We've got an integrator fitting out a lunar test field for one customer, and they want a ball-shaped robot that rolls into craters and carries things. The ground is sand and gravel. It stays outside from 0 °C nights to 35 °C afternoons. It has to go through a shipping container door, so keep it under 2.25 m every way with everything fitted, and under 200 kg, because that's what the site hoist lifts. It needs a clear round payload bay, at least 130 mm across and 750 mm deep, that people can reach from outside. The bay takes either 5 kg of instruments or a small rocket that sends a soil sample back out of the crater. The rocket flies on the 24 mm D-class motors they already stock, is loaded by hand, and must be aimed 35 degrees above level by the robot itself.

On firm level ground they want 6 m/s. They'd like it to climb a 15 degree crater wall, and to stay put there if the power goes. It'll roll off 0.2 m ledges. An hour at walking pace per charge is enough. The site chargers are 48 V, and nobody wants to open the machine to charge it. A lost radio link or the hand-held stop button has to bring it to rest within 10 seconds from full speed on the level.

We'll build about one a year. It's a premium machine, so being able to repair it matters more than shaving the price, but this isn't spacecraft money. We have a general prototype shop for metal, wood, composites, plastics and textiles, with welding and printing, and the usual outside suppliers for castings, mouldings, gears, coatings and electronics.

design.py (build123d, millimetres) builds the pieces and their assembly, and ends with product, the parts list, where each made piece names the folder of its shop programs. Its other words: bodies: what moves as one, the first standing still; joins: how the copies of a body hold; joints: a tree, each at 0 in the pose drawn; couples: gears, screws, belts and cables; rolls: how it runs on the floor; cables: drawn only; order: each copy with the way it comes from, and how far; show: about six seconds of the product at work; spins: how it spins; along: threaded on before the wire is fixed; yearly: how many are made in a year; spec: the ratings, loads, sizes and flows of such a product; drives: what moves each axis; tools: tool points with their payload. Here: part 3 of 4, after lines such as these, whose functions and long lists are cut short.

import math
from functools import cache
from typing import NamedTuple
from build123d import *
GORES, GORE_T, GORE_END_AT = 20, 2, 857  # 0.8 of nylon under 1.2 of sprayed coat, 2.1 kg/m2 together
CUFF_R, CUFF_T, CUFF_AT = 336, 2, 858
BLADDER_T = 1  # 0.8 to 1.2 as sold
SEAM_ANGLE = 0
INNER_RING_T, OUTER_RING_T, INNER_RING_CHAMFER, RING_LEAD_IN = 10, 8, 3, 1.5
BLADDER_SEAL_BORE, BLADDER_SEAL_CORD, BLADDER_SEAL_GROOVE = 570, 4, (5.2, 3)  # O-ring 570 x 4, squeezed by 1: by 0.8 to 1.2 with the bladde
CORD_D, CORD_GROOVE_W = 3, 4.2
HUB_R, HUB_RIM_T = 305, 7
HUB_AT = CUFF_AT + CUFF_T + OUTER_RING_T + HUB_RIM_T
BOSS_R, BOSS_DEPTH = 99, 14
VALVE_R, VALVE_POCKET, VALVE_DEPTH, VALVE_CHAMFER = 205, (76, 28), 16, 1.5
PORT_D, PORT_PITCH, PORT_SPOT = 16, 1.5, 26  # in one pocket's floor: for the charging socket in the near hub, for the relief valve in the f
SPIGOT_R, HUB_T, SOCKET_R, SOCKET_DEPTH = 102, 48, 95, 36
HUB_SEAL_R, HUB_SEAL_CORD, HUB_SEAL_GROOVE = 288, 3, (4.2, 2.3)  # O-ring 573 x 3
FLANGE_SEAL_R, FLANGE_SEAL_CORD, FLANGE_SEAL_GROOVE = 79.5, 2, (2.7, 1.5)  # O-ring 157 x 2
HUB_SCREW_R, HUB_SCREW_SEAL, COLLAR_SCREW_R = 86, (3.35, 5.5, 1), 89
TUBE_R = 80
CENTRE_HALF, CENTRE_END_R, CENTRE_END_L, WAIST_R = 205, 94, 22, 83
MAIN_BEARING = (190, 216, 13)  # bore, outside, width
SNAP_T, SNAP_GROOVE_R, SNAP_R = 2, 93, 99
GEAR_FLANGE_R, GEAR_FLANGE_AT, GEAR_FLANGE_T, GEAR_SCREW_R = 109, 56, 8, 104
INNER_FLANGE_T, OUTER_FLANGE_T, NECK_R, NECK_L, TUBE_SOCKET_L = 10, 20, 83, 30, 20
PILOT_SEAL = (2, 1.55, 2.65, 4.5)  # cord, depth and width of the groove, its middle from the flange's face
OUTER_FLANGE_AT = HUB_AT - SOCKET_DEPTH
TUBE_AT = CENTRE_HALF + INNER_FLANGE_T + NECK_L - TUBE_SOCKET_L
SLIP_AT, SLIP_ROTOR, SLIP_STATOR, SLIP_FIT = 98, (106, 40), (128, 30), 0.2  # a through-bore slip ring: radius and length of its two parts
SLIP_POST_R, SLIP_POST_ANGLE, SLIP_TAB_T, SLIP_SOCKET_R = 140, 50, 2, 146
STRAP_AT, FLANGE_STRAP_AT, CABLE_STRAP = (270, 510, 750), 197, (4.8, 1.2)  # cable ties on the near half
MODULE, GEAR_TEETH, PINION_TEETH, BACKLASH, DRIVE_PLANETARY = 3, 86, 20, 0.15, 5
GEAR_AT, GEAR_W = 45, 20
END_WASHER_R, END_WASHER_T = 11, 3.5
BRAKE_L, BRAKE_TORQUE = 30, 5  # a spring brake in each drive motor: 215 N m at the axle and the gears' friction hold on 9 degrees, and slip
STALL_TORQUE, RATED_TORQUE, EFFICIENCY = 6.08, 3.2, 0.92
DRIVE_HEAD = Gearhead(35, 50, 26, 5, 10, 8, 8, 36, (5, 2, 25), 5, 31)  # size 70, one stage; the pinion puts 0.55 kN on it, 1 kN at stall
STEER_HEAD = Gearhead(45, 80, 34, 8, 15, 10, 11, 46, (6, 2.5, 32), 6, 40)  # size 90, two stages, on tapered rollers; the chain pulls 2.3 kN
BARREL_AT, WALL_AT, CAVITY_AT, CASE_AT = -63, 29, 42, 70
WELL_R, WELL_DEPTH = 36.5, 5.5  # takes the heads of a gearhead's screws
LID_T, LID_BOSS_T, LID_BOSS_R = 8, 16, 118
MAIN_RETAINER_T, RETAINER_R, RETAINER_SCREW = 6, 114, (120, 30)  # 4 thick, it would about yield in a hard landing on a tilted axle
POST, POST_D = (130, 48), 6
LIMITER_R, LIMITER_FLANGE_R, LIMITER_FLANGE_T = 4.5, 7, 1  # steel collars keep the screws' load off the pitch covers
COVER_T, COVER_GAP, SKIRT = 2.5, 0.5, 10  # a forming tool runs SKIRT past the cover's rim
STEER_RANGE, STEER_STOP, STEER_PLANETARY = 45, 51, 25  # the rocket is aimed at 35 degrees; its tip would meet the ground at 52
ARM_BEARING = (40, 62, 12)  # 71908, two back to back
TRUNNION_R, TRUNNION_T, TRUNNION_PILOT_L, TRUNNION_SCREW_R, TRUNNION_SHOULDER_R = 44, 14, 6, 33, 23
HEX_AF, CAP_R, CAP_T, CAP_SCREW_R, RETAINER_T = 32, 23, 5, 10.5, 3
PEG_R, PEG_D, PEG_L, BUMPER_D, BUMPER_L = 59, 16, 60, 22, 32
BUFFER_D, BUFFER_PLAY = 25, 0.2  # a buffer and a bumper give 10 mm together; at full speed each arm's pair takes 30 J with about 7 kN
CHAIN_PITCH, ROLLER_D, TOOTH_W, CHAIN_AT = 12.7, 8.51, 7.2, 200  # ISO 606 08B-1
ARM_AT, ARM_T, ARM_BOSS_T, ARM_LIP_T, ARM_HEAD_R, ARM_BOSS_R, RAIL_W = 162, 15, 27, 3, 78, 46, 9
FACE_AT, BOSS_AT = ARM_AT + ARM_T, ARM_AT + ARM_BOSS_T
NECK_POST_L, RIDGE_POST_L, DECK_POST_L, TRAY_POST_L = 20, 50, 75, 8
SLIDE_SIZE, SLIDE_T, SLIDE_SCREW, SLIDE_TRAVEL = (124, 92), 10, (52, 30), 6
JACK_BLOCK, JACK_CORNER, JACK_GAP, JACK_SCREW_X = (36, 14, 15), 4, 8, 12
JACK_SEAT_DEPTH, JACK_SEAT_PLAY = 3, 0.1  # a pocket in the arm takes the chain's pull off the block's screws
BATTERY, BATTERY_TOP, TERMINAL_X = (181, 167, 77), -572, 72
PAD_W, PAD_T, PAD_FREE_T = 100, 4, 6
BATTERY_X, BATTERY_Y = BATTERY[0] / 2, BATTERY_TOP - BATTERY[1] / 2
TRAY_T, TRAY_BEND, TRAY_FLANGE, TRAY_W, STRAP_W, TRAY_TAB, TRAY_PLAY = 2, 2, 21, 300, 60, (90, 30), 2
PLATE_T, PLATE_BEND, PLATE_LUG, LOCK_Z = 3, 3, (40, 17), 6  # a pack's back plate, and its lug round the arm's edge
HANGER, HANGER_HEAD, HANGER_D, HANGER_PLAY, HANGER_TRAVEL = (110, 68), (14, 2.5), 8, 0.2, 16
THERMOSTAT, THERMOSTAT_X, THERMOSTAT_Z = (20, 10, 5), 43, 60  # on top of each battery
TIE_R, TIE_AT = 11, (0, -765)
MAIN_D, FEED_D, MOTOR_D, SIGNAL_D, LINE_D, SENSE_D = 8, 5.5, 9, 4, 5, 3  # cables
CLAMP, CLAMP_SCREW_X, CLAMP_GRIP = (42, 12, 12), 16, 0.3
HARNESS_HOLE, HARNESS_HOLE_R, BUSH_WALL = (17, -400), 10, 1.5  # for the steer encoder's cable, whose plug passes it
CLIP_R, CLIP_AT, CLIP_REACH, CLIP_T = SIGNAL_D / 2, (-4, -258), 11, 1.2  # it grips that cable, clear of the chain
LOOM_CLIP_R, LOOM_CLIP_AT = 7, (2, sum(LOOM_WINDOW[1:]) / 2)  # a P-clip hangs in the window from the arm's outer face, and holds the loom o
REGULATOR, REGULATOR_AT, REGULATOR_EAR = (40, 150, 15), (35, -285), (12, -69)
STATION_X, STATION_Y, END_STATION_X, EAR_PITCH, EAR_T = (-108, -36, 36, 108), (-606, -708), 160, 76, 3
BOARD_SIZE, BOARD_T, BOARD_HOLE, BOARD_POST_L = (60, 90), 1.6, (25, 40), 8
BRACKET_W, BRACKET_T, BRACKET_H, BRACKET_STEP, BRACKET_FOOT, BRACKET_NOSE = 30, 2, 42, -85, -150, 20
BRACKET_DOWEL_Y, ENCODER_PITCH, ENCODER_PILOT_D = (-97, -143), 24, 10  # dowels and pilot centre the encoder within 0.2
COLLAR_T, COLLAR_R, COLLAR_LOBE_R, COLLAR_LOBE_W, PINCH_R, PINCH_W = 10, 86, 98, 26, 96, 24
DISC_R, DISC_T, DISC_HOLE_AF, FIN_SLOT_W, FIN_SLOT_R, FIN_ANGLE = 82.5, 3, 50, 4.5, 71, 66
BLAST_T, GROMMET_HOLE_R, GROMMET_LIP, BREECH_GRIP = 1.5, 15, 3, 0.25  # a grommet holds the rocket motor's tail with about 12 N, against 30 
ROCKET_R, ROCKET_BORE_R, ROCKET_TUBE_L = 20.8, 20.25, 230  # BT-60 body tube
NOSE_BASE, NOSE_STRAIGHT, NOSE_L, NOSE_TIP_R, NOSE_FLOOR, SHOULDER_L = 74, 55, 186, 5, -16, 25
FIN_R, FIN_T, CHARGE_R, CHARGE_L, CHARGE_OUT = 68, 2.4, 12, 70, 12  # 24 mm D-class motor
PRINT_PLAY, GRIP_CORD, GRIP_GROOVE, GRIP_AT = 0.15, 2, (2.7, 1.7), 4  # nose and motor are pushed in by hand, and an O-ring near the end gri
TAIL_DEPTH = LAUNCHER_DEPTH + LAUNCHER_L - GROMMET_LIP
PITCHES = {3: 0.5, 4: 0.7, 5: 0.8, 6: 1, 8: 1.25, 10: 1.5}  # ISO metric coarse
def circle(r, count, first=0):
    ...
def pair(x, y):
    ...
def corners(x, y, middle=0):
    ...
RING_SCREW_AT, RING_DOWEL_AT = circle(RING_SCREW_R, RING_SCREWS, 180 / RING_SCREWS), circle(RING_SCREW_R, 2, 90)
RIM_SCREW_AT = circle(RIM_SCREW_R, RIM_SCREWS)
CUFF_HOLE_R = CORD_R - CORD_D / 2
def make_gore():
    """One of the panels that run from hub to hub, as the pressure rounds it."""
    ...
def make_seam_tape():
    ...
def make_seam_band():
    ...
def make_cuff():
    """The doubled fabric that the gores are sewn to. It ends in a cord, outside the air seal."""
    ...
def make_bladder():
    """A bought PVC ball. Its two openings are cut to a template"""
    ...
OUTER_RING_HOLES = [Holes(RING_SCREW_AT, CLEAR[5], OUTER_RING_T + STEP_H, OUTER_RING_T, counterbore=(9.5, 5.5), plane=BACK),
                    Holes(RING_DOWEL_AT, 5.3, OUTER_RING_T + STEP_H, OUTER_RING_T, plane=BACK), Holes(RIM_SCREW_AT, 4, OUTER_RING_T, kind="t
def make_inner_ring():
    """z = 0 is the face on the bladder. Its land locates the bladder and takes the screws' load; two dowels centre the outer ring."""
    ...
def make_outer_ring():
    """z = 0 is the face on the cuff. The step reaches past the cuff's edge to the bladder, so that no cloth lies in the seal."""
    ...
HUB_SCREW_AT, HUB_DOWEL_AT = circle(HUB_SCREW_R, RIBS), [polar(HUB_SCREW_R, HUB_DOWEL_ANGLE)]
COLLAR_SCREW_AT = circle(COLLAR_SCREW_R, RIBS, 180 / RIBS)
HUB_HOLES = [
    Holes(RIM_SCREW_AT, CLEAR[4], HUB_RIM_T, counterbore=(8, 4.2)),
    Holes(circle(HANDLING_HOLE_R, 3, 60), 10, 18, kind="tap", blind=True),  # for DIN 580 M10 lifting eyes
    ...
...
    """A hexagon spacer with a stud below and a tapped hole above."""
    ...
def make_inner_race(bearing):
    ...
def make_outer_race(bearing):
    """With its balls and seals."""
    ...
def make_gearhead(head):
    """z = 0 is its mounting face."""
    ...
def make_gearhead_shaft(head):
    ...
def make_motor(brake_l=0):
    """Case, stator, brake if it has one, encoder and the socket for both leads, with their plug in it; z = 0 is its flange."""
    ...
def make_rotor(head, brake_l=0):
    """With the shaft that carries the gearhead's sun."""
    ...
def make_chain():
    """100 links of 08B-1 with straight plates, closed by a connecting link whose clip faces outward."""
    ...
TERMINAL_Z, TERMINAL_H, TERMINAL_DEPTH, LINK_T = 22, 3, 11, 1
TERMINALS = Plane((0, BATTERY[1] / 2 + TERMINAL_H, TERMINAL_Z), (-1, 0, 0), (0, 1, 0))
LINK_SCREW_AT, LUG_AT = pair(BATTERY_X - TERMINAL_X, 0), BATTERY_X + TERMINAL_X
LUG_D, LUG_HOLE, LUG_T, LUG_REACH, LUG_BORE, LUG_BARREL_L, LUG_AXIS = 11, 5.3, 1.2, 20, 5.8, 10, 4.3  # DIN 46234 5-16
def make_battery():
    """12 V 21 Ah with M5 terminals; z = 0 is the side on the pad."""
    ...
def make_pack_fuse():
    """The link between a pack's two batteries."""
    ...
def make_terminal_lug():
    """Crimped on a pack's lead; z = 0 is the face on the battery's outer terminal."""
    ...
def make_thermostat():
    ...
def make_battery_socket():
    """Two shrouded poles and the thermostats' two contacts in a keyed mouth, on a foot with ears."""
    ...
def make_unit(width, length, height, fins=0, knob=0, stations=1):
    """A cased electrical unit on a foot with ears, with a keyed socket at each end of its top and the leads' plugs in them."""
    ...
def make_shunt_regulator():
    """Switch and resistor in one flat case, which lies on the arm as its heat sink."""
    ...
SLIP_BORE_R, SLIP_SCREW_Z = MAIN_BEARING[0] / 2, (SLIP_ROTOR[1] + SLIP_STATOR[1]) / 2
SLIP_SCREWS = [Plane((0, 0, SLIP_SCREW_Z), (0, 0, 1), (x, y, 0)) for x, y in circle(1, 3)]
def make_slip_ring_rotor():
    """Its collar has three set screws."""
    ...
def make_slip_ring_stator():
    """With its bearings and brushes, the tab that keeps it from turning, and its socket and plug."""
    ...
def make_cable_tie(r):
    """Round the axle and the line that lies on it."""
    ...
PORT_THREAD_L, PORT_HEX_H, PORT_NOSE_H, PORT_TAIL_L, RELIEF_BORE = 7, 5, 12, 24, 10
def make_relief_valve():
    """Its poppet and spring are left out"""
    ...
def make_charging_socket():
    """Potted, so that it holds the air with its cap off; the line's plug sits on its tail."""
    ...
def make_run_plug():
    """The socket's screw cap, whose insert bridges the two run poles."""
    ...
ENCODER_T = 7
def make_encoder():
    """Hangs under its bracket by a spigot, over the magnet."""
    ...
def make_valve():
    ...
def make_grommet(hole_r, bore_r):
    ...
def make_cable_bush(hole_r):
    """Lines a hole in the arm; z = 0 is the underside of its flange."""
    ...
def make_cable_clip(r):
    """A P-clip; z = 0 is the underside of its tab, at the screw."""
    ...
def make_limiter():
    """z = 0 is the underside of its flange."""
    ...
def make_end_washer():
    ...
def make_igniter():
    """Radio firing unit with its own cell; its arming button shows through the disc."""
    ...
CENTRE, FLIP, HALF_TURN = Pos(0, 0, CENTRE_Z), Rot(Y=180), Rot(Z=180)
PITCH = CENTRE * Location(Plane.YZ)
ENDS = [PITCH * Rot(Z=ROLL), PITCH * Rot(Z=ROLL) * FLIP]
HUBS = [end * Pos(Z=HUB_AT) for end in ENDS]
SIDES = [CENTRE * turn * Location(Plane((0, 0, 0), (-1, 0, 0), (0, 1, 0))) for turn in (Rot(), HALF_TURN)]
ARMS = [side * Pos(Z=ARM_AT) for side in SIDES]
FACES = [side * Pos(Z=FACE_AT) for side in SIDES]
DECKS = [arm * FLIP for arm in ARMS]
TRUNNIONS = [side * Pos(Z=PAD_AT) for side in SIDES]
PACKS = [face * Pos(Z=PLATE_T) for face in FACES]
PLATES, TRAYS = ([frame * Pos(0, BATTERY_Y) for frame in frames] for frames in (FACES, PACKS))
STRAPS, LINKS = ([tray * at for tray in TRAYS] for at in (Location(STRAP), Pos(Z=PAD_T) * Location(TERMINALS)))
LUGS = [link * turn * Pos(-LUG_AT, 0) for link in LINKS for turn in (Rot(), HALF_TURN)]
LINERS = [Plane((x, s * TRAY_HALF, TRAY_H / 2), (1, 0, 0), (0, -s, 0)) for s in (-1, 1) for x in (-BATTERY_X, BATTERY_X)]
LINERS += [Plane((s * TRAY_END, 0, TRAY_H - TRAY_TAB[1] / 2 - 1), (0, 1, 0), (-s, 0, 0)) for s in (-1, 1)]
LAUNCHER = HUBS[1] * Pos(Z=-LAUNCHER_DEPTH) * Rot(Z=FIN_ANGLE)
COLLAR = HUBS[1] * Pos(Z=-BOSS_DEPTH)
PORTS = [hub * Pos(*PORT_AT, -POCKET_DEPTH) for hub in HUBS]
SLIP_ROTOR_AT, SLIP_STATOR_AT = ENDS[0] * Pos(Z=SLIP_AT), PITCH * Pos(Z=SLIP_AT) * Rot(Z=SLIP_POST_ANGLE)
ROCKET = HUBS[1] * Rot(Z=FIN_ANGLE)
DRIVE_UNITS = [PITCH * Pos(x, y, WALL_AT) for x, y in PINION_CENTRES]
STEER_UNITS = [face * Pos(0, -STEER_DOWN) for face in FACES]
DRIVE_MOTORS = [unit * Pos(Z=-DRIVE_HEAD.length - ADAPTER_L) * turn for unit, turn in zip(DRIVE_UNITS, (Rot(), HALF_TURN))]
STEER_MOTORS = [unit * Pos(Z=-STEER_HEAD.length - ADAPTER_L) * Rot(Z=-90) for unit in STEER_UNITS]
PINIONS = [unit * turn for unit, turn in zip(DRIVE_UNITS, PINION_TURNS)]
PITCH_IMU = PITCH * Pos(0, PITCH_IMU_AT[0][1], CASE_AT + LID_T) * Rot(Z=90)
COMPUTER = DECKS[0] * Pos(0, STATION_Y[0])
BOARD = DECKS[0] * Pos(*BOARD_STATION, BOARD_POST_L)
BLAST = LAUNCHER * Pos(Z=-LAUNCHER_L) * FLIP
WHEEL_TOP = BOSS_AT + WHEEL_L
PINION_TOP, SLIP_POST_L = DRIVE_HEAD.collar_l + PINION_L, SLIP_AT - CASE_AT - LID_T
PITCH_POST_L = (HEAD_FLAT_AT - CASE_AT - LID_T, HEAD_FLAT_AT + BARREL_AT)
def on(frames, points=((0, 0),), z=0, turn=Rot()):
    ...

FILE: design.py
def station(side, number):
    return DECKS[side] * Pos(*STATIONS[number])


CONTROLLERS = [station(side, number) for side in (0, 1) for number in (0, 3)]  # drive, steer, drive, steer
RADIO, PENDULUM_IMU, PRESSURE_SENSOR = station(0, 4), station(0, 6), station(0, 7)
BUS_BAR, CONTACTOR, FUSE, SWITCH, CONVERTER, STOP_RECEIVER = (station(1, n) for n in (1, 2, 4, 5, 6, 7))
DETECTOR, GUARD = on(DECKS[1:], END_STATIONS)
REGULATORS = on(DECKS, [REGULATOR_AT])
CLAMPS = [[DECKS[side] * clamp for clamp in ARM_CLAMPS] + [TRUNNIONS[side] * PAD_CLAMP] for side in (0, 1)]  # on the neck, the arm's head and the pad
UNIT_H = 22
SEAMS = [CENTRE * Rot(X=SEAM_ANGLE + 90 + 360 * k / GORES) for k in range(GORES)]

place = {
    "Gore": [seam * Rot(X=180 / GORES) for seam in SEAMS],
    "Seam tape": SEAMS,
    "Seam band": SEAMS,
    "Cuff": ENDS,
    "Cuff cord": on(ENDS, z=CUFF_AT + CUFF_T + CORD_D / 2),
    "Bladder": ENDS[:1],
    "Inner ring": on(ENDS, z=CUFF_AT - BLADDER_T),
    "Bladder O-ring": on(ENDS, z=CUFF_AT - BLADDER_T - BLADDER_SEAL_GROOVE[1] / 2),
    "Outer ring": on(ENDS, z=CUFF_AT + CUFF_T, turn=FLIP),
    "Ring dowel": on(ENDS, RING_DOWEL_AT, CUFF_AT - BLADDER_T - INNER_RING_T),
    "Ring screw": on(ENDS, RING_SCREW_AT, HUB_AT - HUB_RIM_T - OUTER_RING_HOLES[0].counterbore[1]),
    "Hub": HUBS,
    "Hub O-ring": on(HUBS, z=HUB_SEAL_GROOVE[1] / 2 - HUB_RIM_T),
    "Fill valve": on(HUBS, [(VALVE_R, 0)], -VALVE_DEPTH),
    "Charging socket": PORTS[:1],

    "Run plug": on(PORTS[:1], z=PORT_NOSE_H),
    "Relief valve": PORTS[1:],
    "Rim screw": on(HUBS, RIM_SCREW_AT, -HUB_HOLES[0].counterbore[1]),
    "Hub screw seal": on(HUBS, HUB_SCREW_AT, -BOSS_DEPTH - HUB_HOLES[4].counterbore[1]),
    "Hub screw": on(HUBS, HUB_SCREW_AT, HUB_SCREW_SEAL[2] - BOSS_DEPTH - HUB_HOLES[4].counterbore[1]),
    "Hub dowel": on(HUBS, HUB_DOWEL_AT, -SOCKET_DEPTH - OUTER_FLANGE_HOLES[1].depth),
    "Outer flange": on(ENDS, z=OUTER_FLANGE_AT, turn=FLIP),
    "Flange O-ring": on(ENDS, z=OUTER_FLANGE_AT + FLANGE_SEAL_GROOVE[1] / 2),
    "Axle tube": on(ENDS, z=TUBE_AT),
    "Inner flange": on(ENDS, z=CENTRE_HALF),
    "Pilot O-ring": on(ENDS, z=CENTRE_HALF - PILOT_SEAL[3]),
    "Axle screw": on(ENDS, AXLE_SCREW_AT, CENTRE_HALF + INNER_FLANGE_T),
    "Axle dowel": on(ENDS, AXLE_DOWEL_AT, CENTRE_HALF - CENTRE_HOLES[2].depth),
    "Axle centre": ENDS[:1],
    "Ring gear": on(ENDS[:1], z=GEAR_AT),
    "Gear screw": on(ENDS[:1], GEAR_SCREW_AT, GEAR_FLANGE_AT + GEAR_FLANGE_T),
    "Main bearing inner": [PITCH * Pos(Z=z) for z in (FIXED_BEARING_AT, FREE_BEARING_AT)],
    "Main bearing outer": [PITCH * Pos(Z=z) for z in (FIXED_BEARING_AT, FREE_BEARING_AT)],
    "Retaining ring": [PITCH * Pos(Z=z + 0.05) for z in SNAP_AT],
    "Pitch housing": [PITCH],
    "Main retainer": on([PITCH * FLIP], z=-BARREL_AT),
    "Main retainer screw": on([PITCH * FLIP], corners(*RETAINER_SCREW), MAIN_RETAINER_T - BARREL_AT),
    "Gear lid": on([PITCH], z=CASE_AT),
    "Lid screw": on([PITCH], LID_SCREW_AT, CASE_AT + LID_T),
    "Lid dowel": on([PITCH], LID_DOWEL_AT, CASE_AT - HOUSING_FRONT_HOLES[2].depth),
    "Slip ring rotor": [SLIP_ROTOR_AT],
    "Slip ring stator": [SLIP_STATOR_AT],
    "Slip ring set screw": on([SLIP_ROTOR_AT * Location(plane) for plane in SLIP_SCREWS], z=SLIP_LAND_R + 10),
    "Slip ring post": on([PITCH], SLIP_POST_AT, CASE_AT + LID_T),
    "Slip ring screw": on([PITCH], SLIP_POST_AT, SLIP_AT + SLIP_TAB_T),
    "Flange cable tie": on(ENDS[:1], z=FLANGE_STRAP_AT),
    "Tube cable tie": [ENDS[0] * Pos(Z=z) for z in STRAP_AT],
    "Drive gearhead": DRIVE_UNITS,
    "Drive shaft": PINIONS,
    "Drive motor": DRIVE_MOTORS,
    "Drive rotor": DRIVE_MOTORS,
    "Drive gearhead screw": on([PITCH], GEARHEAD_SCREW_AT, CAVITY_AT - WELL_DEPTH),
    "Pinion": on(PINIONS, z=DRIVE_HEAD.collar_l),
    "Pinion washer": on(PINIONS, z=PINION_TOP),
    "Pinion screw": on(PINIONS, z=PINION_TOP + END_WASHER_T),
    "Inertial unit": [PITCH_IMU, PENDULUM_IMU],
    "Pitch IMU screw": on([PITCH_IMU], ears((0, 0)), EAR_T),
    "Short pitch post": on([PITCH], corners(*POST), CASE_AT + LID_T),
    "Long pitch post": on([PITCH * FLIP], corners(*POST), -BARREL_AT),
    "Pitch cover": [PITCH, PITCH * FLIP],
    "Compression limiter": on([PITCH, PITCH * FLIP], corners(*POST), PITCH_COVER_H),
    "Pitch cover screw": on([PITCH, PITCH * FLIP], corners(*POST), PITCH_COVER_H + LIMITER_FLANGE_T),
    "Trunnion": TRUNNIONS,
    "Trunnion screw": on(TRUNNIONS, TRUNNION_SCREW_AT, TRUNNION_T - TRUNNION_HOLES[0].counterbore[1]),
    "Trunnion dowel": on(TRUNNIONS, TRUNNION_DOWEL_AT, -HOUSING_PAD_HOLES[0][1].depth),
    "Stop peg": on(TRUNNIONS, [(0, PEG_R)], -HOUSING_PAD_HOLES[0][2].depth),
    "Bumper": on(TRUNNIONS, [(0, PEG_R)]),
    "Arm bearing inner": [side * Pos(Z=BEARINGS_AT + k * ARM_BEARING[2]) for side in SIDES for k in (0, 1)],
    "Arm bearing outer": [side * Pos(Z=BEARINGS_AT + k * ARM_BEARING[2]) for side in SIDES for k in (0, 1)],
    "Chain wheel": on(SIDES, z=BOSS_AT),
    "End cap": on(SIDES, z=WHEEL_TOP),
    "End cap screw": on(SIDES, CAP_SCREW_AT, WHEEL_TOP + CAP_T),
    "Encoder magnet": on(SIDES[:1], z=WHEEL_TOP + CAP_T - CAP_HOLES[1].depth),
    "Arm": ARMS,
    "Buffer": on(ARMS, BUFFER_AT),
    "Arm retainer": on(SIDES, z=BOSS_AT),
    "Arm retainer screw": on(SIDES, ARM_RETAINER_AT, BOSS_AT + RETAINER_T),
    "Tie": on(SIDES[:1], [TIE_AT]),
    "Tie screw": on(FACES, [TIE_AT], -TIE_SCREW_HOLE.counterbore[1]),
    "Gearhead slide": STEER_UNITS,
    "Slide washer": on(STEER_UNITS, corners(*SLIDE_SCREW), SLIDE_T),
    "Slide screw": on(STEER_UNITS, corners(*SLIDE_SCREW), SLIDE_T + 1.6),
    "Jack block": on(FACES, [(0, JACK_Y)], -JACK_SEAT_DEPTH),
    "Jack block screw": on(FACES, pair(JACK_SCREW_X, JACK_Y), JACK_BLOCK[2] - JACK_SEAT_DEPTH),
    "Jack screw": on(STEER_UNITS, [(0, SLIDE_SIZE[1] / 2 + 30)], JACK_Z, Rot(X=-90)),
    "Steer gearhead": STEER_UNITS,
    "Steer shaft": STEER_UNITS,
    "Steer motor": STEER_MOTORS,
    "Steer rotor": STEER_MOTORS,
    "Steer gearhead screw": on(STEER_UNITS, STEER_SCREW_AT, SLIDE_T),
    "Sprocket": on(STEER_UNITS, z=STEER_HEAD.shaft_l, turn=Rot(X=180)),
    "Sprocket set screw": on(STEER_UNITS, [(STEER_HEAD.shaft_r + STEER_HEAD.key[1] + 8, 0)], STEER_HEAD.shaft_l - SET_SCREW_Z, Rot(Y=90)),
    "Chain": on(SIDES, z=CHAIN_AT),
    "Encoder bracket": FACES[:1],
    "Bracket dowel": on(FACES[:1], BRACKET_DOWEL_AT, -ARM_JIG_HOLES[0].depth),
    "Bracket screw": on(FACES[:1], BRACKET_SCREW_AT, BRACKET_T),
    "Steer encoder": on(FACES[:1], z=BRACKET_H - BRACKET_T),
    "Encoder screw": on(FACES[:1], [(0, s * ENCODER_PITCH / 2) for s in (1, -1)], BRACKET_H),
    "Ridge post": on(FACES, RIDGE_POST_AT),
    "Neck post": on(FACES, NECK_POST_AT),
    "Arm cover": ARMS,
    "Ridge screw": on(FACES, RIDGE_POST_AT, RIDGE_POST_L + COVER_T),
    "Neck screw": on(FACES, NECK_POST_AT, NECK_POST_L + COVER_T),
    "Hanger stud": on(PLATES, corners(*HANGER)),
    "Battery plate": PLATES,
    "Lock screw": [arm * Location(LOCK.offset(PLATE_T)) for arm in ARMS],
    "Battery": on(TRAYS, pair(BATTERY_X, 0), PAD_T),
    "Pack fuse": LINKS,
    "Terminal screw": on(LINKS, LINK_SCREW_AT, LINK_T),
    "Terminal lug": LUGS,
    "Lug screw": on(LUGS, z=LUG_T),
    "Battery thermostat": on([tray * Pos(0, BATTERY[1] / 2, THERMOSTAT_Z) for tray in TRAYS], pair(THERMOSTAT_X, 0), turn=Rot(X=-90)),
    "Battery pad": TRAYS,
    "Battery tray": TRAYS,
    "Tray liner": [tray * Location(liner) for tray in TRAYS for liner in LINERS],
    "Tray standoff": on(TRAYS, TRAY_POST_AT, TRAY_H),
    "Tray stud": on(PLATES, TRAY_SCREW_AT),
    "Tray nut": on(TRAYS, TRAY_SCREW_AT, TRAY_T),
    "Battery socket": STRAPS,
    "Socket stud": on(STRAPS, PACK_SOCKET_SCREW_AT, -TRAY_T),
    "Socket nut": on(STRAPS, PACK_SOCKET_SCREW_AT, EAR_T),
    "Battery cover": PACKS,
    "Battery cover screw": on(TRAYS, TRAY_POST_AT, BATTERY_COVER_H),
    "Motor controller": CONTROLLERS,
    "Computer": [COMPUTER],
    "Radio": [RADIO],
    "Pressure sensor": [PRESSURE_SENSOR],
    "Bus bar": [BUS_BAR],
    "Contactor": [CONTACTOR],
    "Main fuse": [FUSE],
    "Service switch": [SWITCH],
    "Converter": [CONVERTER],
    "Stop receiver": [STOP_RECEIVER],
    "Battery guard": [GUARD],
    "Hydrogen detector": [DETECTOR],
    "Shunt regulator": REGULATORS,
    "Regulator screw": on(REGULATORS, REGULATOR_SCREW_AT, EAR_T),
    "Cable clamp": CLAMPS[0] + CLAMPS[1],
    "Clamp screw": on(CLAMPS[0] + CLAMPS[1], CLAMP_SCREW_AT, CLAMP[2]),
    "Harness bush": on(DECKS[:1], [HARNESS_HOLE]),
    "Sensor cable clip": on(FACES[:1], [CLIP_AT], turn=HALF_TURN),
    "Clip screw": on(FACES[:1], [CLIP_AT], 2 * CLIP_T),
    "Loom clip": on(FACES, [LOOM_CLIP_AT], 2 * CLIP_T, Rot(X=180)),
    "Loom clip screw": on(FACES, [LOOM_CLIP_AT], 2 * CLIP_T),
    "Deck screw": on([station(side, n) for side in (0, 1) for n in range(len(STATIONS)) if (side, STATIONS[n]) != (0, BOARD_STATION)] + [GUARD, DETECTOR], ears((0, 0)), EAR_T),
    "Board post": on([BOARD], corners(*BOARD_HOLE), -BOARD_POST_L),
    "Stop board": [BOARD],
    "Board screw": on([BOARD], corners(*BOARD_HOLE), BOARD_T),
    "Deck post": on(DECKS, DECK_POST_AT),
    "Left deck cover": DECKS,
    "Right deck cover": DECKS,
    "Deck cover screw": on(DECKS, DECK_POST_AT, DECK_COVER_H),
    "Payload collar": [COLLAR, COLLAR * HALF_TURN],
    "Collar screw": on([COLLAR], COLLAR_SCREW_AT, COLLAR_T),
    "Pinch screw": on([COLLAR * HALF_TURN * Location(PINCH)], pair(PINCH_R, 0), PINCH_W / 2),
    "Pinch nut": on([COLLAR * Location(PINCH)], pair(PINCH_R, 0), PINCH_W / 2),
    "Launcher body": [LAUNCHER],
    "Launcher insert": on([LAUNCHER], DISC_SCREW_AT) + on([BLAST], COLUMN_AT),
    "Launcher disc": [LAUNCHER],
    "Disc screw": on([LAUNCHER], DISC_SCREW_AT, DISC_T),
    "Igniter": on([LAUNCHER], [BUTTON_AT]),
    "Blast plate": [BLAST],
    "Blast plate screw": on([BLAST], COLUMN_AT, BLAST_T),
    "Breech grommet": [BLAST],
    "Lead grommet": on([BLAST], [LEAD_HOLE]),
    "Rocket nose": on([ROCKET], z=NOSE_BASE),
    "Nose O-ring": on([ROCKET], z=NOSE_BASE - SHOULDER_L + GRIP_AT),
    "Rocket tube": on([ROCKET], z=NOSE_BASE - ROCKET_TUBE_L),
    "Fin can": on([ROCKET], z=-TAIL_DEPTH),
    "Tail O-ring": on([ROCKET], z=GRIP_AT - TAIL_DEPTH),
    "Rocket motor": on([ROCKET], z=-TAIL_DEPTH - CHARGE_OUT),
}

SCREWS = {  # those without a lock nut go in with medium thread locker
    "Ring screw": ("ISO4762", 5, 16), "Rim screw": ("ISO4762", 4, 10), "Hub screw": ("ISO4762", 6, 25), "Axle screw": ("ISO4762", 5, 20),
    "Gear screw": ("ISO4762", 5, 16), "Main retainer screw": ("ISO4762", 4, 16), "Lid screw": ("ISO4762", 5, 20), "Drive gearhead screw": ("ISO4762", 5, 16),
    "Pinion screw": ("ISO10642", 5, 12), "Pitch IMU screw": ("ISO4762", 4, 10), "Pitch cover screw": ("ISO7380", POST_D, 12), "Trunnion screw": ("ISO4762", 8, 20),
    "End cap screw": ("ISO10642", 5, 16), "Arm retainer screw": ("ISO7380", 4, 10), "Tie screw": ("ISO4762", 8, 25), "Slide screw": ("ISO4762", 6, 25),
    "Jack screw": ("ISO4026", 6, 30), "Steer gearhead screw": ("ISO7380", 6, 20), "Sprocket set screw": ("ISO4026", 6, 8), "Bracket screw": ("ISO4762", 4, 10),
    "Encoder screw": ("ISO7380", 3, 6), "Ridge screw": ("ISO7380", 4, 10), "Neck screw": ("ISO7380", 4, 10), "Lock screw": ("ISO4762", 6, 16),
    "Battery cover screw": ("ISO7380", 4, 8), "Deck screw": ("ISO4762", 4, 10), "Board screw": ("ISO7380", 3, 6), "Deck cover screw": ("ISO7380", 4, 10),
    "Collar screw": ("ISO4762", 4, 20), "Pinch screw": ("ISO4762", 4, 35), "Disc screw": ("ISO4762", 4, 10), "Blast plate screw": ("ISO7380", 4, 8),
    "Clip screw": ("ISO4762", 4, 10), "Loom clip screw": ("ISO4762", 4, 10), "Clamp screw": ("ISO7380", 4, 20), "Regulator screw": ("ISO4762", 4, 10), "Jack block screw": ("ISO4762", 5, 25),
    "Slip ring set screw": ("ISO4026", 5, 10), "Slip ring screw": ("ISO4762", 4, 10), "Terminal screw": ("ISO4762", 5, 10), "Lug screw": ("ISO4762", 5, 10),
}

if __name__ == "__main__":
    assembly = Compound(children=[
        *[at * make_gore() for at in place["Gore"]],  # Gore
        *[at * make_seam_tape() for at in place["Seam tape"]],  # Seam tape
        *[at * make_seam_band() for at in place["Seam band"]],  # Seam band
        *[at * make_cuff() for at in place["Cuff"]],  # Cuff
        *[at * make_o_ring(2 * CUFF_HOLE_R, CORD_D) for at in place["Cuff cord"]],  # Cuff cord
        *[at * make_bladder() for at in place["Bladder"]],  # Bladder
        *[at * make_inner_ring() for at in place["Inner ring"]],  # Inner ring
        *[at * make_o_ring(BLADDER_SEAL_BORE, BLADDER_SEAL_CORD) for at in place["Bladder O-ring"]],  # Bladder O-ring
        *[at * make_outer_ring() for at in place["Outer ring"]],  # Outer ring
        *[at * make_dowel(5, 16) for at in place["Ring dowel"]],  # Ring dowel
        *[at * make_screw(*SCREWS["Ring screw"]) for at in place["Ring screw"]],  # Ring screw
        *[at * make_hub() for at in place["Hub"]],  # Hub
        *[at * make_o_ring(2 * HUB_SEAL_R - HUB_SEAL_CORD, HUB_SEAL_CORD) for at in place["Hub O-ring"]],  # Hub O-ring
        *[at * make_valve() for at in place["Fill valve"]],  # Fill valve
        *[at * make_charging_socket() for at in place["Charging socket"]],  # Charging socket
        *[at * make_run_plug() for at in place["Run plug"]],  # Run plug
        *[at * make_relief_valve() for at in place["Relief valve"]],  # Relief valve
        *[at * make_screw(*SCREWS["Rim screw"]) for at in place["Rim screw"]],  # Rim screw
        *[at * make_sleeve(*HUB_SCREW_SEAL) for at in place["Hub screw seal"]],  # Hub screw seal
        *[at * make_screw(*SCREWS["Hub screw"]) for at in place["Hub screw"]],  # Hub screw
        *[at * make_dowel(6, 16) for at in place["Hub dowel"]],  # Hub dowel
        *[at * make_outer_flange() for at in place["Outer flange"]],  # Outer flange
        *[at * make_o_ring(2 * FLANGE_SEAL_R - FLANGE_SEAL_CORD, FLANGE_SEAL_CORD) for at in place["Flange O-ring"]],  # Flange O-ring
        *[at * make_axle_tube() for at in place["Axle tube"]],  # Axle tube
        *[at * make_inner_flange() for at in place["Inner flange"]],  # Inner flange
        *[at * make_o_ring(158.5, PILOT_SEAL[0]) for at in place["Pilot O-ring"]],  # Pilot O-ring
        *[at * make_screw(*SCREWS["Axle screw"]) for at in place["Axle screw"]],  # Axle screw
        *[at * make_dowel(5, 16) for at in place["Axle dowel"]],  # Axle dowel
        *[at * make_axle_centre() for at in place["Axle centre"]],  # Axle centre
        *[at * make_ring_gear() for at in place["Ring gear"]],  # Ring gear
        *[at * make_screw(*SCREWS["Gear screw"]) for at in place["Gear screw"]],  # Gear screw
        *[at * make_inner_race(MAIN_BEARING) for at in place["Main bearing inner"]],  # Main bearing inner
        *[at * make_outer_race(MAIN_BEARING) for at in place["Main bearing outer"]],  # Main bearing outer
        *[at * make_sleeve(SNAP_GROOVE_R, SNAP_R, SNAP_T - 0.1) for at in place["Retaining ring"]],  # Retaining ring
        *[at * make_pitch_housing() for at in place["Pitch housing"]],  # Pitch housing
        *[at * make_main_retainer() for at in place["Main retainer"]],  # Main retainer
        *[at * make_screw(*SCREWS["Main retainer screw"]) for at in place["Main retainer screw"]],  # Main retainer screw
        *[at * make_gear_lid() for at in place["Gear lid"]],  # Gear lid
        *[at * make_screw(*SCREWS["Lid screw"]) for at in place["Lid screw"]],  # Lid screw
        *[at * make_dowel(6, 16) for at in place["Lid dowel"]],  # Lid dowel
        *[at * make_slip_ring_rotor() for at in place["Slip ring rotor"]],  # Slip ring rotor
        *[at * make_slip_ring_stator() for at in place["Slip ring stator"]],  # Slip ring stator
        *[at * make_screw(*SCREWS["Slip ring set screw"]) for at in place["Slip ring set screw"]],  # Slip ring set screw
        *[at * make_post(4, SLIP_POST_L) for at in place["Slip ring post"]],  # Slip ring post
        *[at * make_screw(*SCREWS["Slip ring screw"]) for at in place["Slip ring screw"]],  # Slip ring screw
        *[at * make_cable_tie(CENTRE_END_R) for at in place["Flange cable tie"]],  # Flange cable tie
        *[at * make_cable_tie(TUBE_R) for at in place["Tube cable tie"]],  # Tube cable tie
        *[at * make_gearhead(DRIVE_HEAD) for at in place["Drive gearhead"]],  # Drive gearhead
        *[at * make_gearhead_shaft(DRIVE_HEAD) for at in place["Drive shaft"]],  # Drive shaft
        *[at * make_motor(BRAKE_L) for at in place["Drive motor"]],  # Drive motor
        *[at * make_rotor(DRIVE_HEAD, BRAKE_L) for at in place["Drive rotor"]],  # Drive rotor
        *[at * make_screw(*SCREWS["Drive gearhead screw"]) for at in place["Drive gearhead screw"]],  # Drive gearhead screw
        *[at * make_pinion() for at in place["Pinion"]],  # Pinion
        *[at * make_end_washer() for at in place["Pinion washer"]],  # Pinion washer
        *[at * make_screw(*SCREWS["Pinion screw"]) for at in place["Pinion screw"]],  # Pinion screw
        *[at * make_unit(40, 56, UNIT_H) for at in place["Inertial unit"]],  # Inertial unit
        *[at * make_screw(*SCREWS["Pitch IMU screw"]) for at in place["Pitch IMU screw"]],  # Pitch IMU screw
        *[at * make_post(POST_D, PITCH_POST_L[0]) for at in place["Short pitch post"]],  # Short pitch post
        *[at * make_post(POST_D, PITCH_POST_L[1]) for at in place["Long pitch post"]],  # Long pitch post
        *[at * make_pitch_cover() for at in place["Pitch cover"]],  # Pitch cover
        *[at * make_limiter() for at in place["Compression limiter"]],  # Compression limiter
        *[at * make_screw(*SCREWS["Pitch cover screw"]) for at in place["Pitch cover screw"]],  # Pitch cover screw
        *[at * make_trunnion() for at in place["Trunnion"]],  # Trunnion
        *[at * make_screw(*SCREWS["Trunnion screw"]) for at in place["Trunnion screw"]],  # Trunnion screw
        *[at * make_dowel(8, 20) for at in place["Trunnion dowel"]],  # Trunnion dowel
        *[at * make_dowel(PEG_D, PEG_L) for at in place["Stop peg"]],  # Stop peg
        *[at * make_sleeve(PEG_D / 2 - 0.2, BUMPER_D / 2, BUMPER_L) for at in place["Bumper"]],  # Bumper
        *[at * make_inner_race(ARM_BEARING) for at in place["Arm bearing inner"]],  # Arm bearing inner
        *[at * make_outer_race(ARM_BEARING) for at in place["Arm bearing outer"]],  # Arm bearing outer
        *[at * make_chain_wheel() for at in place["Chain wheel"]],  # Chain wheel
        *[at * make_end_cap() for at in place["End cap"]],  # End cap
        *[at * make_screw(*SCREWS["End cap screw"]) for at in place["End cap screw"]],  # End cap screw
        *[at * make_sleeve(0, 3, CAP_HOLES[1].depth) for at in place["Encoder magnet"]],  # Encoder magnet
        *[at * make_arm() for at in place["Arm"]],  # Arm

        *[at * make_sleeve(0, BUFFER_D / 2, ARM_T) for at in place["Buffer"]],  # Buffer
        *[at * make_arm_retainer() for at in place["Arm retainer"]],  # Arm retainer
        *[at * make_screw(*SCREWS["Arm retainer screw"]) for at in place["Arm retainer screw"]],  # Arm retainer screw
        *[at * make_tie() for at in place["Tie"]],  # Tie
        *[at * make_screw(*SCREWS["Tie screw"]) for at in place["Tie screw"]],  # Tie screw
        *[at * make_gearhead_slide() for at in place["Gearhead slide"]],  # Gearhead slide
        *[at * make_sleeve(3.2, 6, 1.6) for at in place["Slide washer"]],  # Slide washer
        *[at * make_screw(*SCREWS["Slide screw"]) for at in place["Slide screw"]],  # Slide screw
        *[at * make_jack_block() for at in place["Jack block"]],  # Jack block
        *[at * make_screw(*SCREWS["Jack block screw"]) for at in place["Jack block screw"]],  # Jack block screw
        *[at * make_screw(*SCREWS["Jack screw"]) for at in place["Jack screw"]],  # Jack screw
        *[at * make_gearhead(STEER_HEAD) for at in place["Steer gearhead"]],  # Steer gearhead
        *[at * make_gearhead_shaft(STEER_HEAD) for at in place["Steer shaft"]],  # Steer shaft
        *[at * make_motor() for at in place["Steer motor"]],  # Steer motor
        *[at * make_rotor(STEER_HEAD) for at in place["Steer rotor"]],  # Steer rotor
        *[at * make_screw(*SCREWS["Steer gearhead screw"]) for at in place["Steer gearhead screw"]],  # Steer gearhead screw
        *[at * make_sprocket() for at in place["Sprocket"]],  # Sprocket
        *[at * make_screw(*SCREWS["Sprocket set screw"]) for at in place["Sprocket set screw"]],  # Sprocket set screw
        *[at * make_chain() for at in place["Chain"]],  # Chain
        *[at * make_encoder_bracket() for at in place["Encoder bracket"]],  # Encoder bracket
        *[at * make_dowel(4, 10) for at in place["Bracket dowel"]],  # Bracket dowel
        *[at * make_screw(*SCREWS["Bracket screw"]) for at in place["Bracket screw"]],  # Bracket screw
        *[at * make_encoder() for at in place["Steer encoder"]],  # Steer encoder
        *[at * make_screw(*SCREWS["Encoder screw"]) for at in place["Encoder screw"]],  # Encoder screw
        *[at * make_post(4, RIDGE_POST_L) for at in place["Ridge post"]],  # Ridge post
        *[at * make_post(4, NECK_POST_L) for at in place["Neck post"]],  # Neck post
        *[at * make_arm_cover() for at in place["Arm cover"]],  # Arm cover
        *[at * make_screw(*SCREWS["Ridge screw"]) for at in place["Ridge screw"]],  # Ridge screw
        *[at * make_screw(*SCREWS["Neck screw"]) for at in place["Neck screw"]],  # Neck screw
        *[at * make_hanger_stud() for at in place["Hanger stud"]],  # Hanger stud
        *[at * make_battery_plate() for at in place["Battery plate"]],  # Battery plate
        *[at * make_screw(*SCREWS["Lock screw"]) for at in place["Lock screw"]],  # Lock screw
        *[at * make_battery() for at in place["Battery"]],  # Battery
        *[at * make_pack_fuse() for at in place["Pack fuse"]],  # Pack fuse
        *[at * make_screw(*SCREWS["Terminal screw"]) for at in place["Terminal screw"]],  # Terminal screw
        *[at * make_terminal_lug() for at in place["Terminal lug"]],  # Terminal lug
        *[at * make_screw(*SCREWS["Lug screw"]) for at in place["Lug screw"]],  # Lug screw
        *[at * make_thermostat() for at in place["Battery thermostat"]],  # Battery thermostat
        *[at * make_battery_pad() for at in place["Battery pad"]],  # Battery pad
        *[at * make_battery_tray() for at in place["Battery tray"]],  # Battery tray
        *[at * make_tray_liner() for at in place["Tray liner"]],  # Tray liner
        *[at * make_sleeve(2, CLINCH_D / 2, TRAY_POST_L) for at in place["Tray standoff"]],  # Tray standoff
        *[at * make_sleeve(0, STUD_D / 2, 12) for at in place["Tray stud"]],  # Tray stud
        *[at * make_nut(5) for at in place["Tray nut"]],  # Tray nut
        *[at * make_battery_socket() for at in place["Battery socket"]],  # Battery socket
        *[at * make_sleeve(0, STUD_D / 2, 12) for at in place["Socket stud"]],  # Socket stud
        *[at * make_nut(5) for at in place["Socket nut"]],  # Socket nut
        *[at * make_battery_cover() for at in place["Battery cover"]],  # Battery cover
        *[at * make_screw(*SCREWS["Battery cover screw"]) for at in place["Battery cover screw"]],  # Battery cover screw
        *[at * make_unit(62, 62, UNIT_H, fins=7) for at in place["Motor controller"]],  # Motor controller
        *[at * make_unit(134, 62, UNIT_H, fins=15, stations=2) for at in place["Computer"]],  # Computer
        *[at * make_unit(58, 62, UNIT_H) for at in place["Radio"]],  # Radio
        *[at * make_unit(30, 54, UNIT_H) for at in place["Pressure sensor"]],  # Pressure sensor
        *[at * make_unit(70, 56, UNIT_H) for at in place["Bus bar"]],  # Bus bar
        *[at * make_unit(52, 62, UNIT_H, knob=44) for at in place["Contactor"]],  # Contactor
        *[at * make_unit(44, 62, UNIT_H) for at in place["Main fuse"]],  # Main fuse
        *[at * make_unit(56, 58, UNIT_H, knob=DECK_COVER_H + 12) for at in place["Service switch"]],  # Service switch
        *[at * make_unit(60, 60, UNIT_H, fins=9) for at in place["Converter"]],  # Converter
        *[at * make_unit(48, 62, UNIT_H) for at in place["Stop receiver"]],  # Stop receiver
        *[at * make_unit(36, 62, UNIT_H, fins=5) for at in place["Battery guard"]],  # Battery guard
        *[at * make_unit(36, 62, UNIT_H) for at in place["Hydrogen detector"]],  # Hydrogen detector
        *[at * make_shunt_regulator() for at in place["Shunt regulator"]],  # Shunt regulator
        *[at * make_screw(*SCREWS["Regulator screw"]) for at in place["Regulator screw"]],  # Regulator screw
        *[at * make_cable_clamp() for at in place["Cable clamp"]],  # Cable clamp
        *[at * make_screw(*SCREWS["Clamp screw"]) for at in place["Clamp screw"]],  # Clamp screw
        *[at * make_cable_bush(HARNESS_HOLE_R) for at in place["Harness bush"]],  # Harness bush
        *[at * make_cable_clip(CLIP_R) for at in place["Sensor cable clip"]],  # Sensor cable clip
        *[at * make_screw(*SCREWS["Clip screw"]) for at in place["Clip screw"]],  # Clip screw
        *[at * make_cable_clip(LOOM_CLIP_R) for at in place["Loom clip"]],  # Loom clip
        *[at * make_screw(*SCREWS["Loom clip screw"]) for at in place["Loom clip screw"]],  # Loom clip screw
        *[at * make_screw(*SCREWS["Deck screw"]) for at in place["Deck screw"]],  # Deck screw
        *[at * make_post(3, BOARD_POST_L) for at in place["Board post"]],  # Board post
        *[at * make_stop_board() for at in place["Stop board"]],  # Stop board
        *[at * make_screw(*SCREWS["Board screw"]) for at in place["Board screw"]],  # Board screw
        *[at * make_post(4, DECK_POST_L) for at in place["Deck post"]],  # Deck post
        *[at * make_left_deck_cover() for at in place["Left deck cover"]],  # Left deck cover
        *[at * make_right_deck_cover() for at in place["Right deck cover"]],  # Right deck cover
        *[at * make_screw(*SCREWS["Deck cover screw"]) for at in place["Deck cover screw"]],  # Deck cover screw
        *[at * make_payload_collar() for at in place["Payload collar"]],  # Payload collar
        *[at * make_screw(*SCREWS["Collar screw"]) for at in place["Collar screw"]],  # Collar screw
        *[at * make_screw(*SCREWS["Pinch screw"]) for at in place["Pinch screw"]],  # Pinch screw
        *[at * make_nut(4) for at in place["Pinch nut"]],  # Pinch nut
        *[at * make_launcher_body() for at in place["Launcher body"]],  # Launcher body
        *[at * make_insert() for at in place["Launcher insert"]],  # Launcher insert
        *[at * make_launcher_disc() for at in place["Launcher disc"]],  # Launcher disc
        *[at * make_screw(*SCREWS["Disc screw"]) for at in place["Disc screw"]],  # Disc screw
        *[at * make_igniter() for at in place["Igniter"]],  # Igniter
        *[at * make_blast_plate() for at in place["Blast plate"]],  # Blast plate
        *[at * make_screw(*SCREWS["Blast plate screw"]) for at in place["Blast plate screw"]],  # Blast plate screw
        *[at * make_grommet(GROMMET_HOLE_R, CHARGE_R - BREECH_GRIP) for at in place["Breech grommet"]],  # Breech grommet
        *[at * make_grommet(LEAD_HOLE_R, 2) for at in place["Lead grommet"]],  # Lead grommet
        *[at * make_rocket_nose() for at in place["Rocket nose"]],  # Rocket nose
        *[at * make_o_ring(37, GRIP_CORD) for at in place["Nose O-ring"]],  # Nose O-ring
        *[at * make_sleeve(ROCKET_BORE_R, ROCKET_R, ROCKET_TUBE_L) for at in place["Rocket tube"]],  # Rocket tube
        *[at * make_fin_can() for at in place["Fin can"]],  # Fin can
        *[at * make_o_ring(23.5, GRIP_CORD) for at in place["Tail O-ring"]],  # Tail O-ring
        *[at * make_sleeve(2, CHARGE_R, CHARGE_L) for at in place["Rocket motor"]],  # Rocket motor
    ])


# =============================================================== the product
def copies(*names):
    return [f"{name}-{k + 1}" for name in names for k in range(len(place[name]))]


def half(side, *names):
    """The copies on one side, or at one end."""
    return [copy for name in names for copy in copies(name)[side * len(place[name]) // 2:(side + 1) * len(place[name]) // 2]]


def point(frame, x=0, y=0, z=0):
    return [round(v, 3) for v in (frame * Pos(x, y, z)).position]


def way(frame, x=0, y=0, z=1):
    return [round(v, 5) for v in (frame * Pos(x, y, z)).position - frame.position]


def made(material, finish):
    return lambda name: {"folder": name.lower().replace(" ", "_"), "material": material, "finish": finish}


def bought(name, finish, grams=None, material=None, threads=()):
    return {key: value for key, value in dict(bought=name, finish=finish, grams=grams, material=material, threads=list(threads)).items() if value}


def thread(d, start, end, at=(0, 0), male=False, pitch=None):
    return {"male": male, "d": d, "pitch": pitch or PITCHES[d], "from": [*at, start], "to": [*at, end]}


def tapped(plane, d, depth, at=(0, 0)):
    return {**thread(d, 0, 0), "from": point(plane.location, *at), "to": point(plane.location, *at, -depth)}


def post(d, length):
    return bought(f"hexagon spacer M{d} x {length}, stud and tapped hole", "zinc steel", material="free-cutting steel 11SMnPb30",
                  threads=[thread(d, 0, -STUD_L, male=True), thread(d, length, length - min(POST_THREAD_L, length - 1))])


def gearmotor(name, head, ratio, bearings, grams, brake=""):
    sold_as = f"brushless servo gearmotor 48 V 1500 W, {STALL_TORQUE} N m at stall, with {brake}encoder and planetary gearbox {ratio}:1, size {2 * head.r}, output on {bearings}"
    return {f"{name} gearhead": bought(sold_as, "aluminium", grams[0], threads=[thread(head.screw, 0, -12, at) for at in circle(head.screw_r, 4, 45)]),
            f"{name} shaft": bought(sold_as, "steel", grams[1], threads=[thread(head.screw, head.shaft_l, head.shaft_l - 14)]),
            f"{name} motor": bought(sold_as, "black paint", grams[2]), f"{name} rotor": bought(sold_as, "steel", grams[3])}


PRESSURE, RELIEF, PAYLOAD = 0.11, 0.28, 5  # bar in the ball at 0 C, and where it blows off, after 41 K of warming; kg in the axle, an estimate
SKIN, GOLD = "#b8733a", "#b97a1e"
MADE = [
    (made("fabric", f"{SKIN} fabric"), ["Gore", "Seam tape", "Seam band"]),  # nylon; gores and tapes with a sprayed polyurea coat; 24 kg with the cuffs, at 1.05 g/cm3; one material
    (made("fabric", "#b99a6c fabric"), ["Cuff"]),
    (made("aluminium 6061-T6", f"{GOLD} anodised aluminium"), ["Hub", "Inner ring", "Outer ring", "Pitch housing", "Gear lid", "Arm", "Gearhead slide"]),
    (made("aluminium 6061-T6", "#e0a020 anodised aluminium"), ["Launcher disc"]),
    (made("aluminium 6061-T6", "#6e1620 anodised aluminium"), ["Payload collar"]),
    (made("aluminium 6061-T6", "#5a4a30 anodised aluminium"), ["Axle centre", "Axle tube", "Inner flange", "Outer flange"]),
    (made("aluminium 6061-T6", "aluminium"), ["Tie", "Jack block"]),
    (made("aluminium 5052-H32", "aluminium"), ["Battery tray", "Battery plate", "Encoder bracket"]),
    (made("alloy steel 42CrMo4", "blackened steel"), ["Ring gear", "Pinion", "Trunnion", "Chain wheel", "Sprocket"]),
    (made("stainless steel 304", "stainless steel"), ["Main retainer", "Arm retainer", "End cap", "Blast plate"]),
    (made("ABS", "white plastic"), ["Pitch cover", "Arm cover", "Battery cover", "Left deck cover", "Right deck cover"]),
    (made("PA12", "black plastic"), ["Launcher body"]),
    (made("PETG", "#e09a20 plastic"), ["Rocket nose", "Fin can"]),
    (made("PETG", "black plastic"), ["Cable clamp"]),
    (made("foam", "black foam"), ["Battery pad", "Tray liner"]),  # closed-cell EPDM sponge
    (made("FR4", "green plastic"), ["Stop board"]),
]
MAIN_BEARING_NAME, ARM_BEARING_NAME = "sealed thin-section ball bearing 190 x 216 x 13", "sealed angular-contact ball bearing 71908, 40 x 62 x 12"
SLIP_RING_NAME, PORT_THREAD = "through-bore slip ring, bore 190, 4 ways of 10 A 60 V, 250 rpm", thread(PORT_D, 0, -PORT_THREAD_L, male=True, pitch=PORT_PITCH)
BOUGHT = {
    **{name: {"bought": f"{kind} M{d}x{length}"} for name, (kind, d, length) in SCREWS.items()},
    **gearmotor("Drive", DRIVE_HEAD, DRIVE_PLANETARY, "ball bearings for 1.1 kN", (1300, 100, 1420, 450), f"spring-applied brake ({BRAKE_TORQUE} N m, 7.5 kJ a stop, 48 V 20 W), "),
    **gearmotor("Steer", STEER_HEAD, STEER_PLANETARY, "tapered roller bearings for 4.5 kN", (3300, 250, 720, 400)),
    "Bladder": bought("soft PVC ball bladder, 72 inch", "grey rubber", 12400, "TPE"),  # plasticised PVC
    "Bladder O-ring": bought("ORING 570x4", "black rubber", material="rubber EPDM"),  # the bladder's plasticiser would swell NBR
    "Hub O-ring": bought("ORING 573x3", "black rubber", material="rubber NBR"),
    "Flange O-ring": bought("ORING 157x2", "black rubber", material="rubber NBR"),
    "Pilot O-ring": bought("ORING 158.5x2", "black rubber", material="rubber NBR"),
    "Nose O-ring": bought("ORING 37x2", "black rubber", material="rubber NBR"),
    "Tail O-ring": bought("ORING 23.5x2", "black rubber", material="rubber NBR"),
    "Fill valve": bought("Schrader tank valve M10 x 1 with sealing ring", "chrome", 12, "brass C360", [thread(10, 0, -8, male=True, pitch=1)]),
    "Relief valve": bought(f"pressure relief valve M16 x 1.5 with sealing ring, bore {RELIEF_BORE}, opens at {RELIEF} bar", "chrome", 35, "brass C360", [PORT_THREAD]),
    "Charging socket": bought("airtight keyed four-pole socket M16 x 1.5 with sealing ring, 60 V 10 A", "chrome", 30, "brass C360",
                              [PORT_THREAD, thread(PORT_D, PORT_NOSE_H, PORT_HEX_H, male=True, pitch=1)]),
    "Run plug": bought("screw cap M16 x 1 with bridging insert, for the four-pole socket", "chrome", 14, "brass C360", [thread(PORT_D, 0, PORT_HEX_H + 1 - PORT_NOSE_H, pitch=1)]),
    "Hub screw seal": bought("bonded seal for M6, 6.7 x 11 x 1", "zinc steel", 0.4),
    "Cuff cord": bought("braided polyester cord 3, spliced to a ring", "white fabric", 12, "fabric"),
    "Slip ring rotor": bought(SLIP_RING_NAME, "aluminium", 700, threads=[tapped(plane.offset(SLIP_ROTOR[0]), 5, SLIP_ROTOR[0] - SLIP_BORE_R) for plane in SLIP_SCREWS]),
    "Slip ring stator": bought(SLIP_RING_NAME, "black paint", 1400), "Slip ring post": post(4, SLIP_POST_L),
    "Flange cable tie": bought("nylon cable tie 4.8 x 710", "black plastic", material="PA6"), "Tube cable tie": bought("nylon cable tie 4.8 x 610", "black plastic", material="PA6"),
    "Ring dowel": {"bought": "ISO2338 5x16"}, "Bracket dowel": {"bought": "ISO2338 4x10"}, "Pinch nut": {"bought": "ISO10511 M4"},
    "Tray stud": {"bought": "STUD M5x12"}, "Socket stud": {"bought": "STUD M5x12"}, "Tray nut": {"bought": "ISO7040 M5"}, "Socket nut": {"bought": "ISO7040 M5"},
    "Hanger stud": bought("low-head shoulder screw 8 x 3.2, M6", "stainless steel", material="stainless steel 303", threads=[thread(6, 0, -HANGER_THREAD_L, male=True)]),
    "Hub dowel": {"bought": "ISO2338 6x16"}, "Lid dowel": {"bought": "ISO2338 6x16"}, "Axle dowel": {"bought": "ISO2338 5x16"},
    "Trunnion dowel": {"bought": "ISO2338 8x20"}, "Stop peg": bought(f"hardened dowel pin ISO 8734, {PEG_D} x {PEG_L}", "steel", material="bearing steel 100Cr6"),
    "Slide washer": {"bought": "ISO7089 M6"}, "Launcher insert": {"bought": "INSERT M4x6"}, "Tray standoff": {"bought": "STANDOFF M4x8"},
    "Encoder magnet": {"bought": "MAGNET 6x2.5"},  # magnetised across its diameter
    "Pinion washer": bought("countersunk shaft-end washer for M5, 22 x 3.5", "blackened steel", 9),
    "Compression limiter": bought("flanged compression limiter for M6, 9 x 2.5", "zinc steel", 2),
    "Main bearing inner": bought(MAIN_BEARING_NAME, "steel", 250), "Main bearing outer": bought(MAIN_BEARING_NAME, "steel", 380),
    "Arm bearing inner": bought(ARM_BEARING_NAME, "steel", 45), "Arm bearing outer": bought(ARM_BEARING_NAME, "steel", 65),
    "Retaining ring": {**bought("spiral retaining ring for a 190 shaft", "steel", 55, "spring steel"), "flexible": True},
    "Bumper": bought(f"polyurethane bush {PEG_D} x {BUMPER_D} x {BUMPER_L}, Shore 90 A", "black rubber", material="TPU"),
    "Buffer": bought(f"polyurethane buffer {BUFFER_D} x {ARM_T}, Shore 90 A", "black rubber", material="TPU"),
    "Chain": bought("roller chain ISO 606 08B-1, 100 links", "blackened steel", 890),
    "Short pitch post": post(POST_D, PITCH_POST_L[0]), "Long pitch post": post(POST_D, PITCH_POST_L[1]), "Ridge post": post(4, RIDGE_POST_L),
    "Neck post": post(4, NECK_POST_L), "Deck post": post(4, DECK_POST_L), "Board post": post(3, BOARD_POST_L),
    "Battery": bought("sealed AGM lead battery 12 V 21 Ah", "dark grey plastic", 6300, threads=[tapped(TERMINALS, 5, TERMINAL_DEPTH, at) for at in pair(TERMINAL_X, 0)]),
    "Pack fuse": bought("bolt-on fuse link 58 V 100 A", "zinc steel", 8), "Battery socket": bought("touch-proof keyed two-pole socket 60 V 120 A with two signal contacts", "red plastic", 45),
    "Terminal lug": bought("tinned crimp ring lug DIN 46234 5-16, for M5 and 16 mm2", "tin", material="copper"),
    "Battery guard": bought("battery protector 48 V 10 A with remote loop, cut-off at 44 V, one-way charge input, and enable loops for load and charge; solid state, 1 mA when off", "blue plastic", 130),
    "Hydrogen detector": bought("hydrogen detector 48 V 1 W with a loop for battery thermostats; its sealed contact is closed only below 1 % by volume", "grey plastic", 110),
    "Battery thermostat": bought("sealed self-adhesive bimetal thermostat 60 V 1 A, opens at 45 C", "black plastic", 4),
    "Shunt regulator": bought("shunt regulator 56 V with braking resistor 2.8 ohm, 1100 W for 10 s, 300 W on a heat sink", "aluminium", 240),
    "Motor controller": bought("brushless motor controller 48 V, 40 A, 80 A peak, CAN with switchable 120 ohm terminator, with quick-stop input and 1 A brake output", "black paint", 160),
    "Computer": bought("embedded computer 12 V 15 W with CAN, USB and Ethernet", "dark grey paint", 350),
    "Radio": bought("Wi-Fi radio 12 V 5 W", "white plastic", 110),
    "Inertial unit": bought("inertial measuring unit 5 V, USB", "red paint", 60),
    "Pressure sensor": bought("absolute pressure sensor 5 V, 0 to 200 kPa, USB", "black plastic", 35),
    "Bus bar": bought("two-pole distribution block 48 V 250 A with four 40 A fuses and cover", "red plastic", 220),
    "Harness bush": bought("flanged rubber cable bush for a 20 hole, 15 long", "black rubber", material="rubber EPDM"),
    "Sensor cable clip": bought(f"nylon P-clip {SIGNAL_D}", "black plastic", material="PA6"),
    "Loom clip": bought(f"nylon P-clip {2 * LOOM_CLIP_R}", "black plastic", material="PA6"),
    "Contactor": bought("DC contactor 48 V 200 A with timed precharge and auxiliary contact, 12 V coil", "black plastic", 380),
    "Main fuse": bought("fuse block 58 V with an 80 A main fuse and a 10 A tap", "black plastic", 110),
    "Service switch": bought("battery isolating switch 48 V 200 A", "red plastic", 190),
    "Converter": bought("DC converter 48 V to 12 V 5 A, fused", "aluminium", 160),
    "Stop receiver": bought("wireless emergency-stop receiver 12 V with safety relay, one instant contact and one delayed by 8 s", "yellow plastic", 120),
    "Steer encoder": bought("absolute magnetic encoder 5 V, 14 bit, CAN with 120 ohm terminator", "black plastic", 12, threads=[thread(3, 0, 1 - ENCODER_T, (0, s * ENCODER_PITCH / 2)) for s in (1, -1)]),
    "Igniter": bought("radio firing unit with its own protected 7.4 V cell and arming button; shorts its leads unless it hears the run signal and the fire key", "black plastic", 60),
    "Breech grommet": bought("grommet for a 30 hole, bore 23.5, Shore 30 A", "black rubber", material="silicone"),
    "Lead grommet": bought("grommet for a 10 hole, bore 4", "black rubber", material="silicone"),
    "Rocket tube": bought("card body tube BT-60, 230 long", "#b9a594 paint", 14, "card"),
    "Rocket motor": bought("model rocket motor D12, plugged, 24 x 70", "#8a6a48 paint", 44),
}

# The pendulum hangs plumb at rest, so it is the body that stands still: the pitch centre tilts on it, and the shell turns on the pitch centre.
# In use the pendulum also swings forward to drive, and the ball rolls sideways as its axle tilts
PITCH_BODY = ["Pitch housing", "Main bearing outer", "Main retainer", "Main retainer screw", "Gear lid", "Lid screw", "Lid dowel", "Drive gearhead", "Drive motor", "Drive gearhead screw",
              "Pitch IMU screw", "Short pitch post", "Long pitch post", "Pitch cover", "Compression limiter", "Pitch cover screw", "Trunnion", "Trunnion screw", "Trunnion dowel", "Stop peg", "Bumper",
              "Arm bearing inner", "Chain wheel", "End cap", "End cap screw", "Encoder magnet", "Slip ring stator", "Slip ring post", "Slip ring screw"]
SKIN_PIECES = ["Gore", "Seam tape", "Seam band", "Cuff", "Cuff cord", "Bladder", "Inner ring", "Bladder O-ring", "Outer ring", "Ring dowel", "Ring screw"]
SHELL_BODY = ["Hub", "Hub O-ring", "Fill valve", "Rim screw", "Hub screw", "Hub dowel", "Outer flange", "Flange O-ring", "Axle tube", "Inner flange", "Pilot O-ring", "Axle screw", "Axle dowel",
              "Axle centre", "Ring gear", "Gear screw", "Main bearing inner", "Retaining ring", "Payload collar", "Collar screw", "Pinch screw", "Launcher body", "Launcher insert",
              "Launcher disc", "Disc screw", "Igniter", "Blast plate", "Blast plate screw", "Breech grommet", "Lead grommet", "Pinch nut", "Hub screw seal", "Charging socket", "Run plug",
              "Relief valve", "Slip ring rotor", "Slip ring set screw", "Flange cable tie", "Tube cable tie"] + SKIN_PIECES
ARM_CLAMPING, PAD_CLAMPING = ([[half(side, "Cable clamp")[clamps], half(side, "Clamp screw")[screws]] for side in (0, 1)] for clamps, screws in ((slice(2), slice(4)), (slice(2, 3), slice(4, 6))))
bodies = {"pendulum": copies("Arm"), "pitch centre": copies(*PITCH_BODY) + ["Inertial unit-1"] + [copy for side in PAD_CLAMPING for names in side for copy in names],
          "shell": copies(*SHELL_BODY), "rocket": copies("Fin can", "Rocket tube", "Rocket nose", "Nose O-ring", "Tail O-ring", "Rocket motor")}
joints = [
    {"name": "steer", "type": "hinge", "on": "pendulum", "moves": "pitch centre", "at": point(CENTRE), "axis": [0, 1, 0], "range": [-STEER_RANGE, STEER_RANGE]},
    {"name": "drive", "type": "hinge", "on": "pitch centre", "moves": "shell", "at": point(CENTRE), "axis": [1, 0, 0]},
    {"name": "launch", "type": "slide", "on": "shell", "moves": "rocket", "at": point(ROCKET), "axis": [-1, 0, 0], "range": [0, 400], "comes_out": True, "holds_by": ["Breech grommet-1", "Rocket motor-1"]},
]
couples, joins = [], []
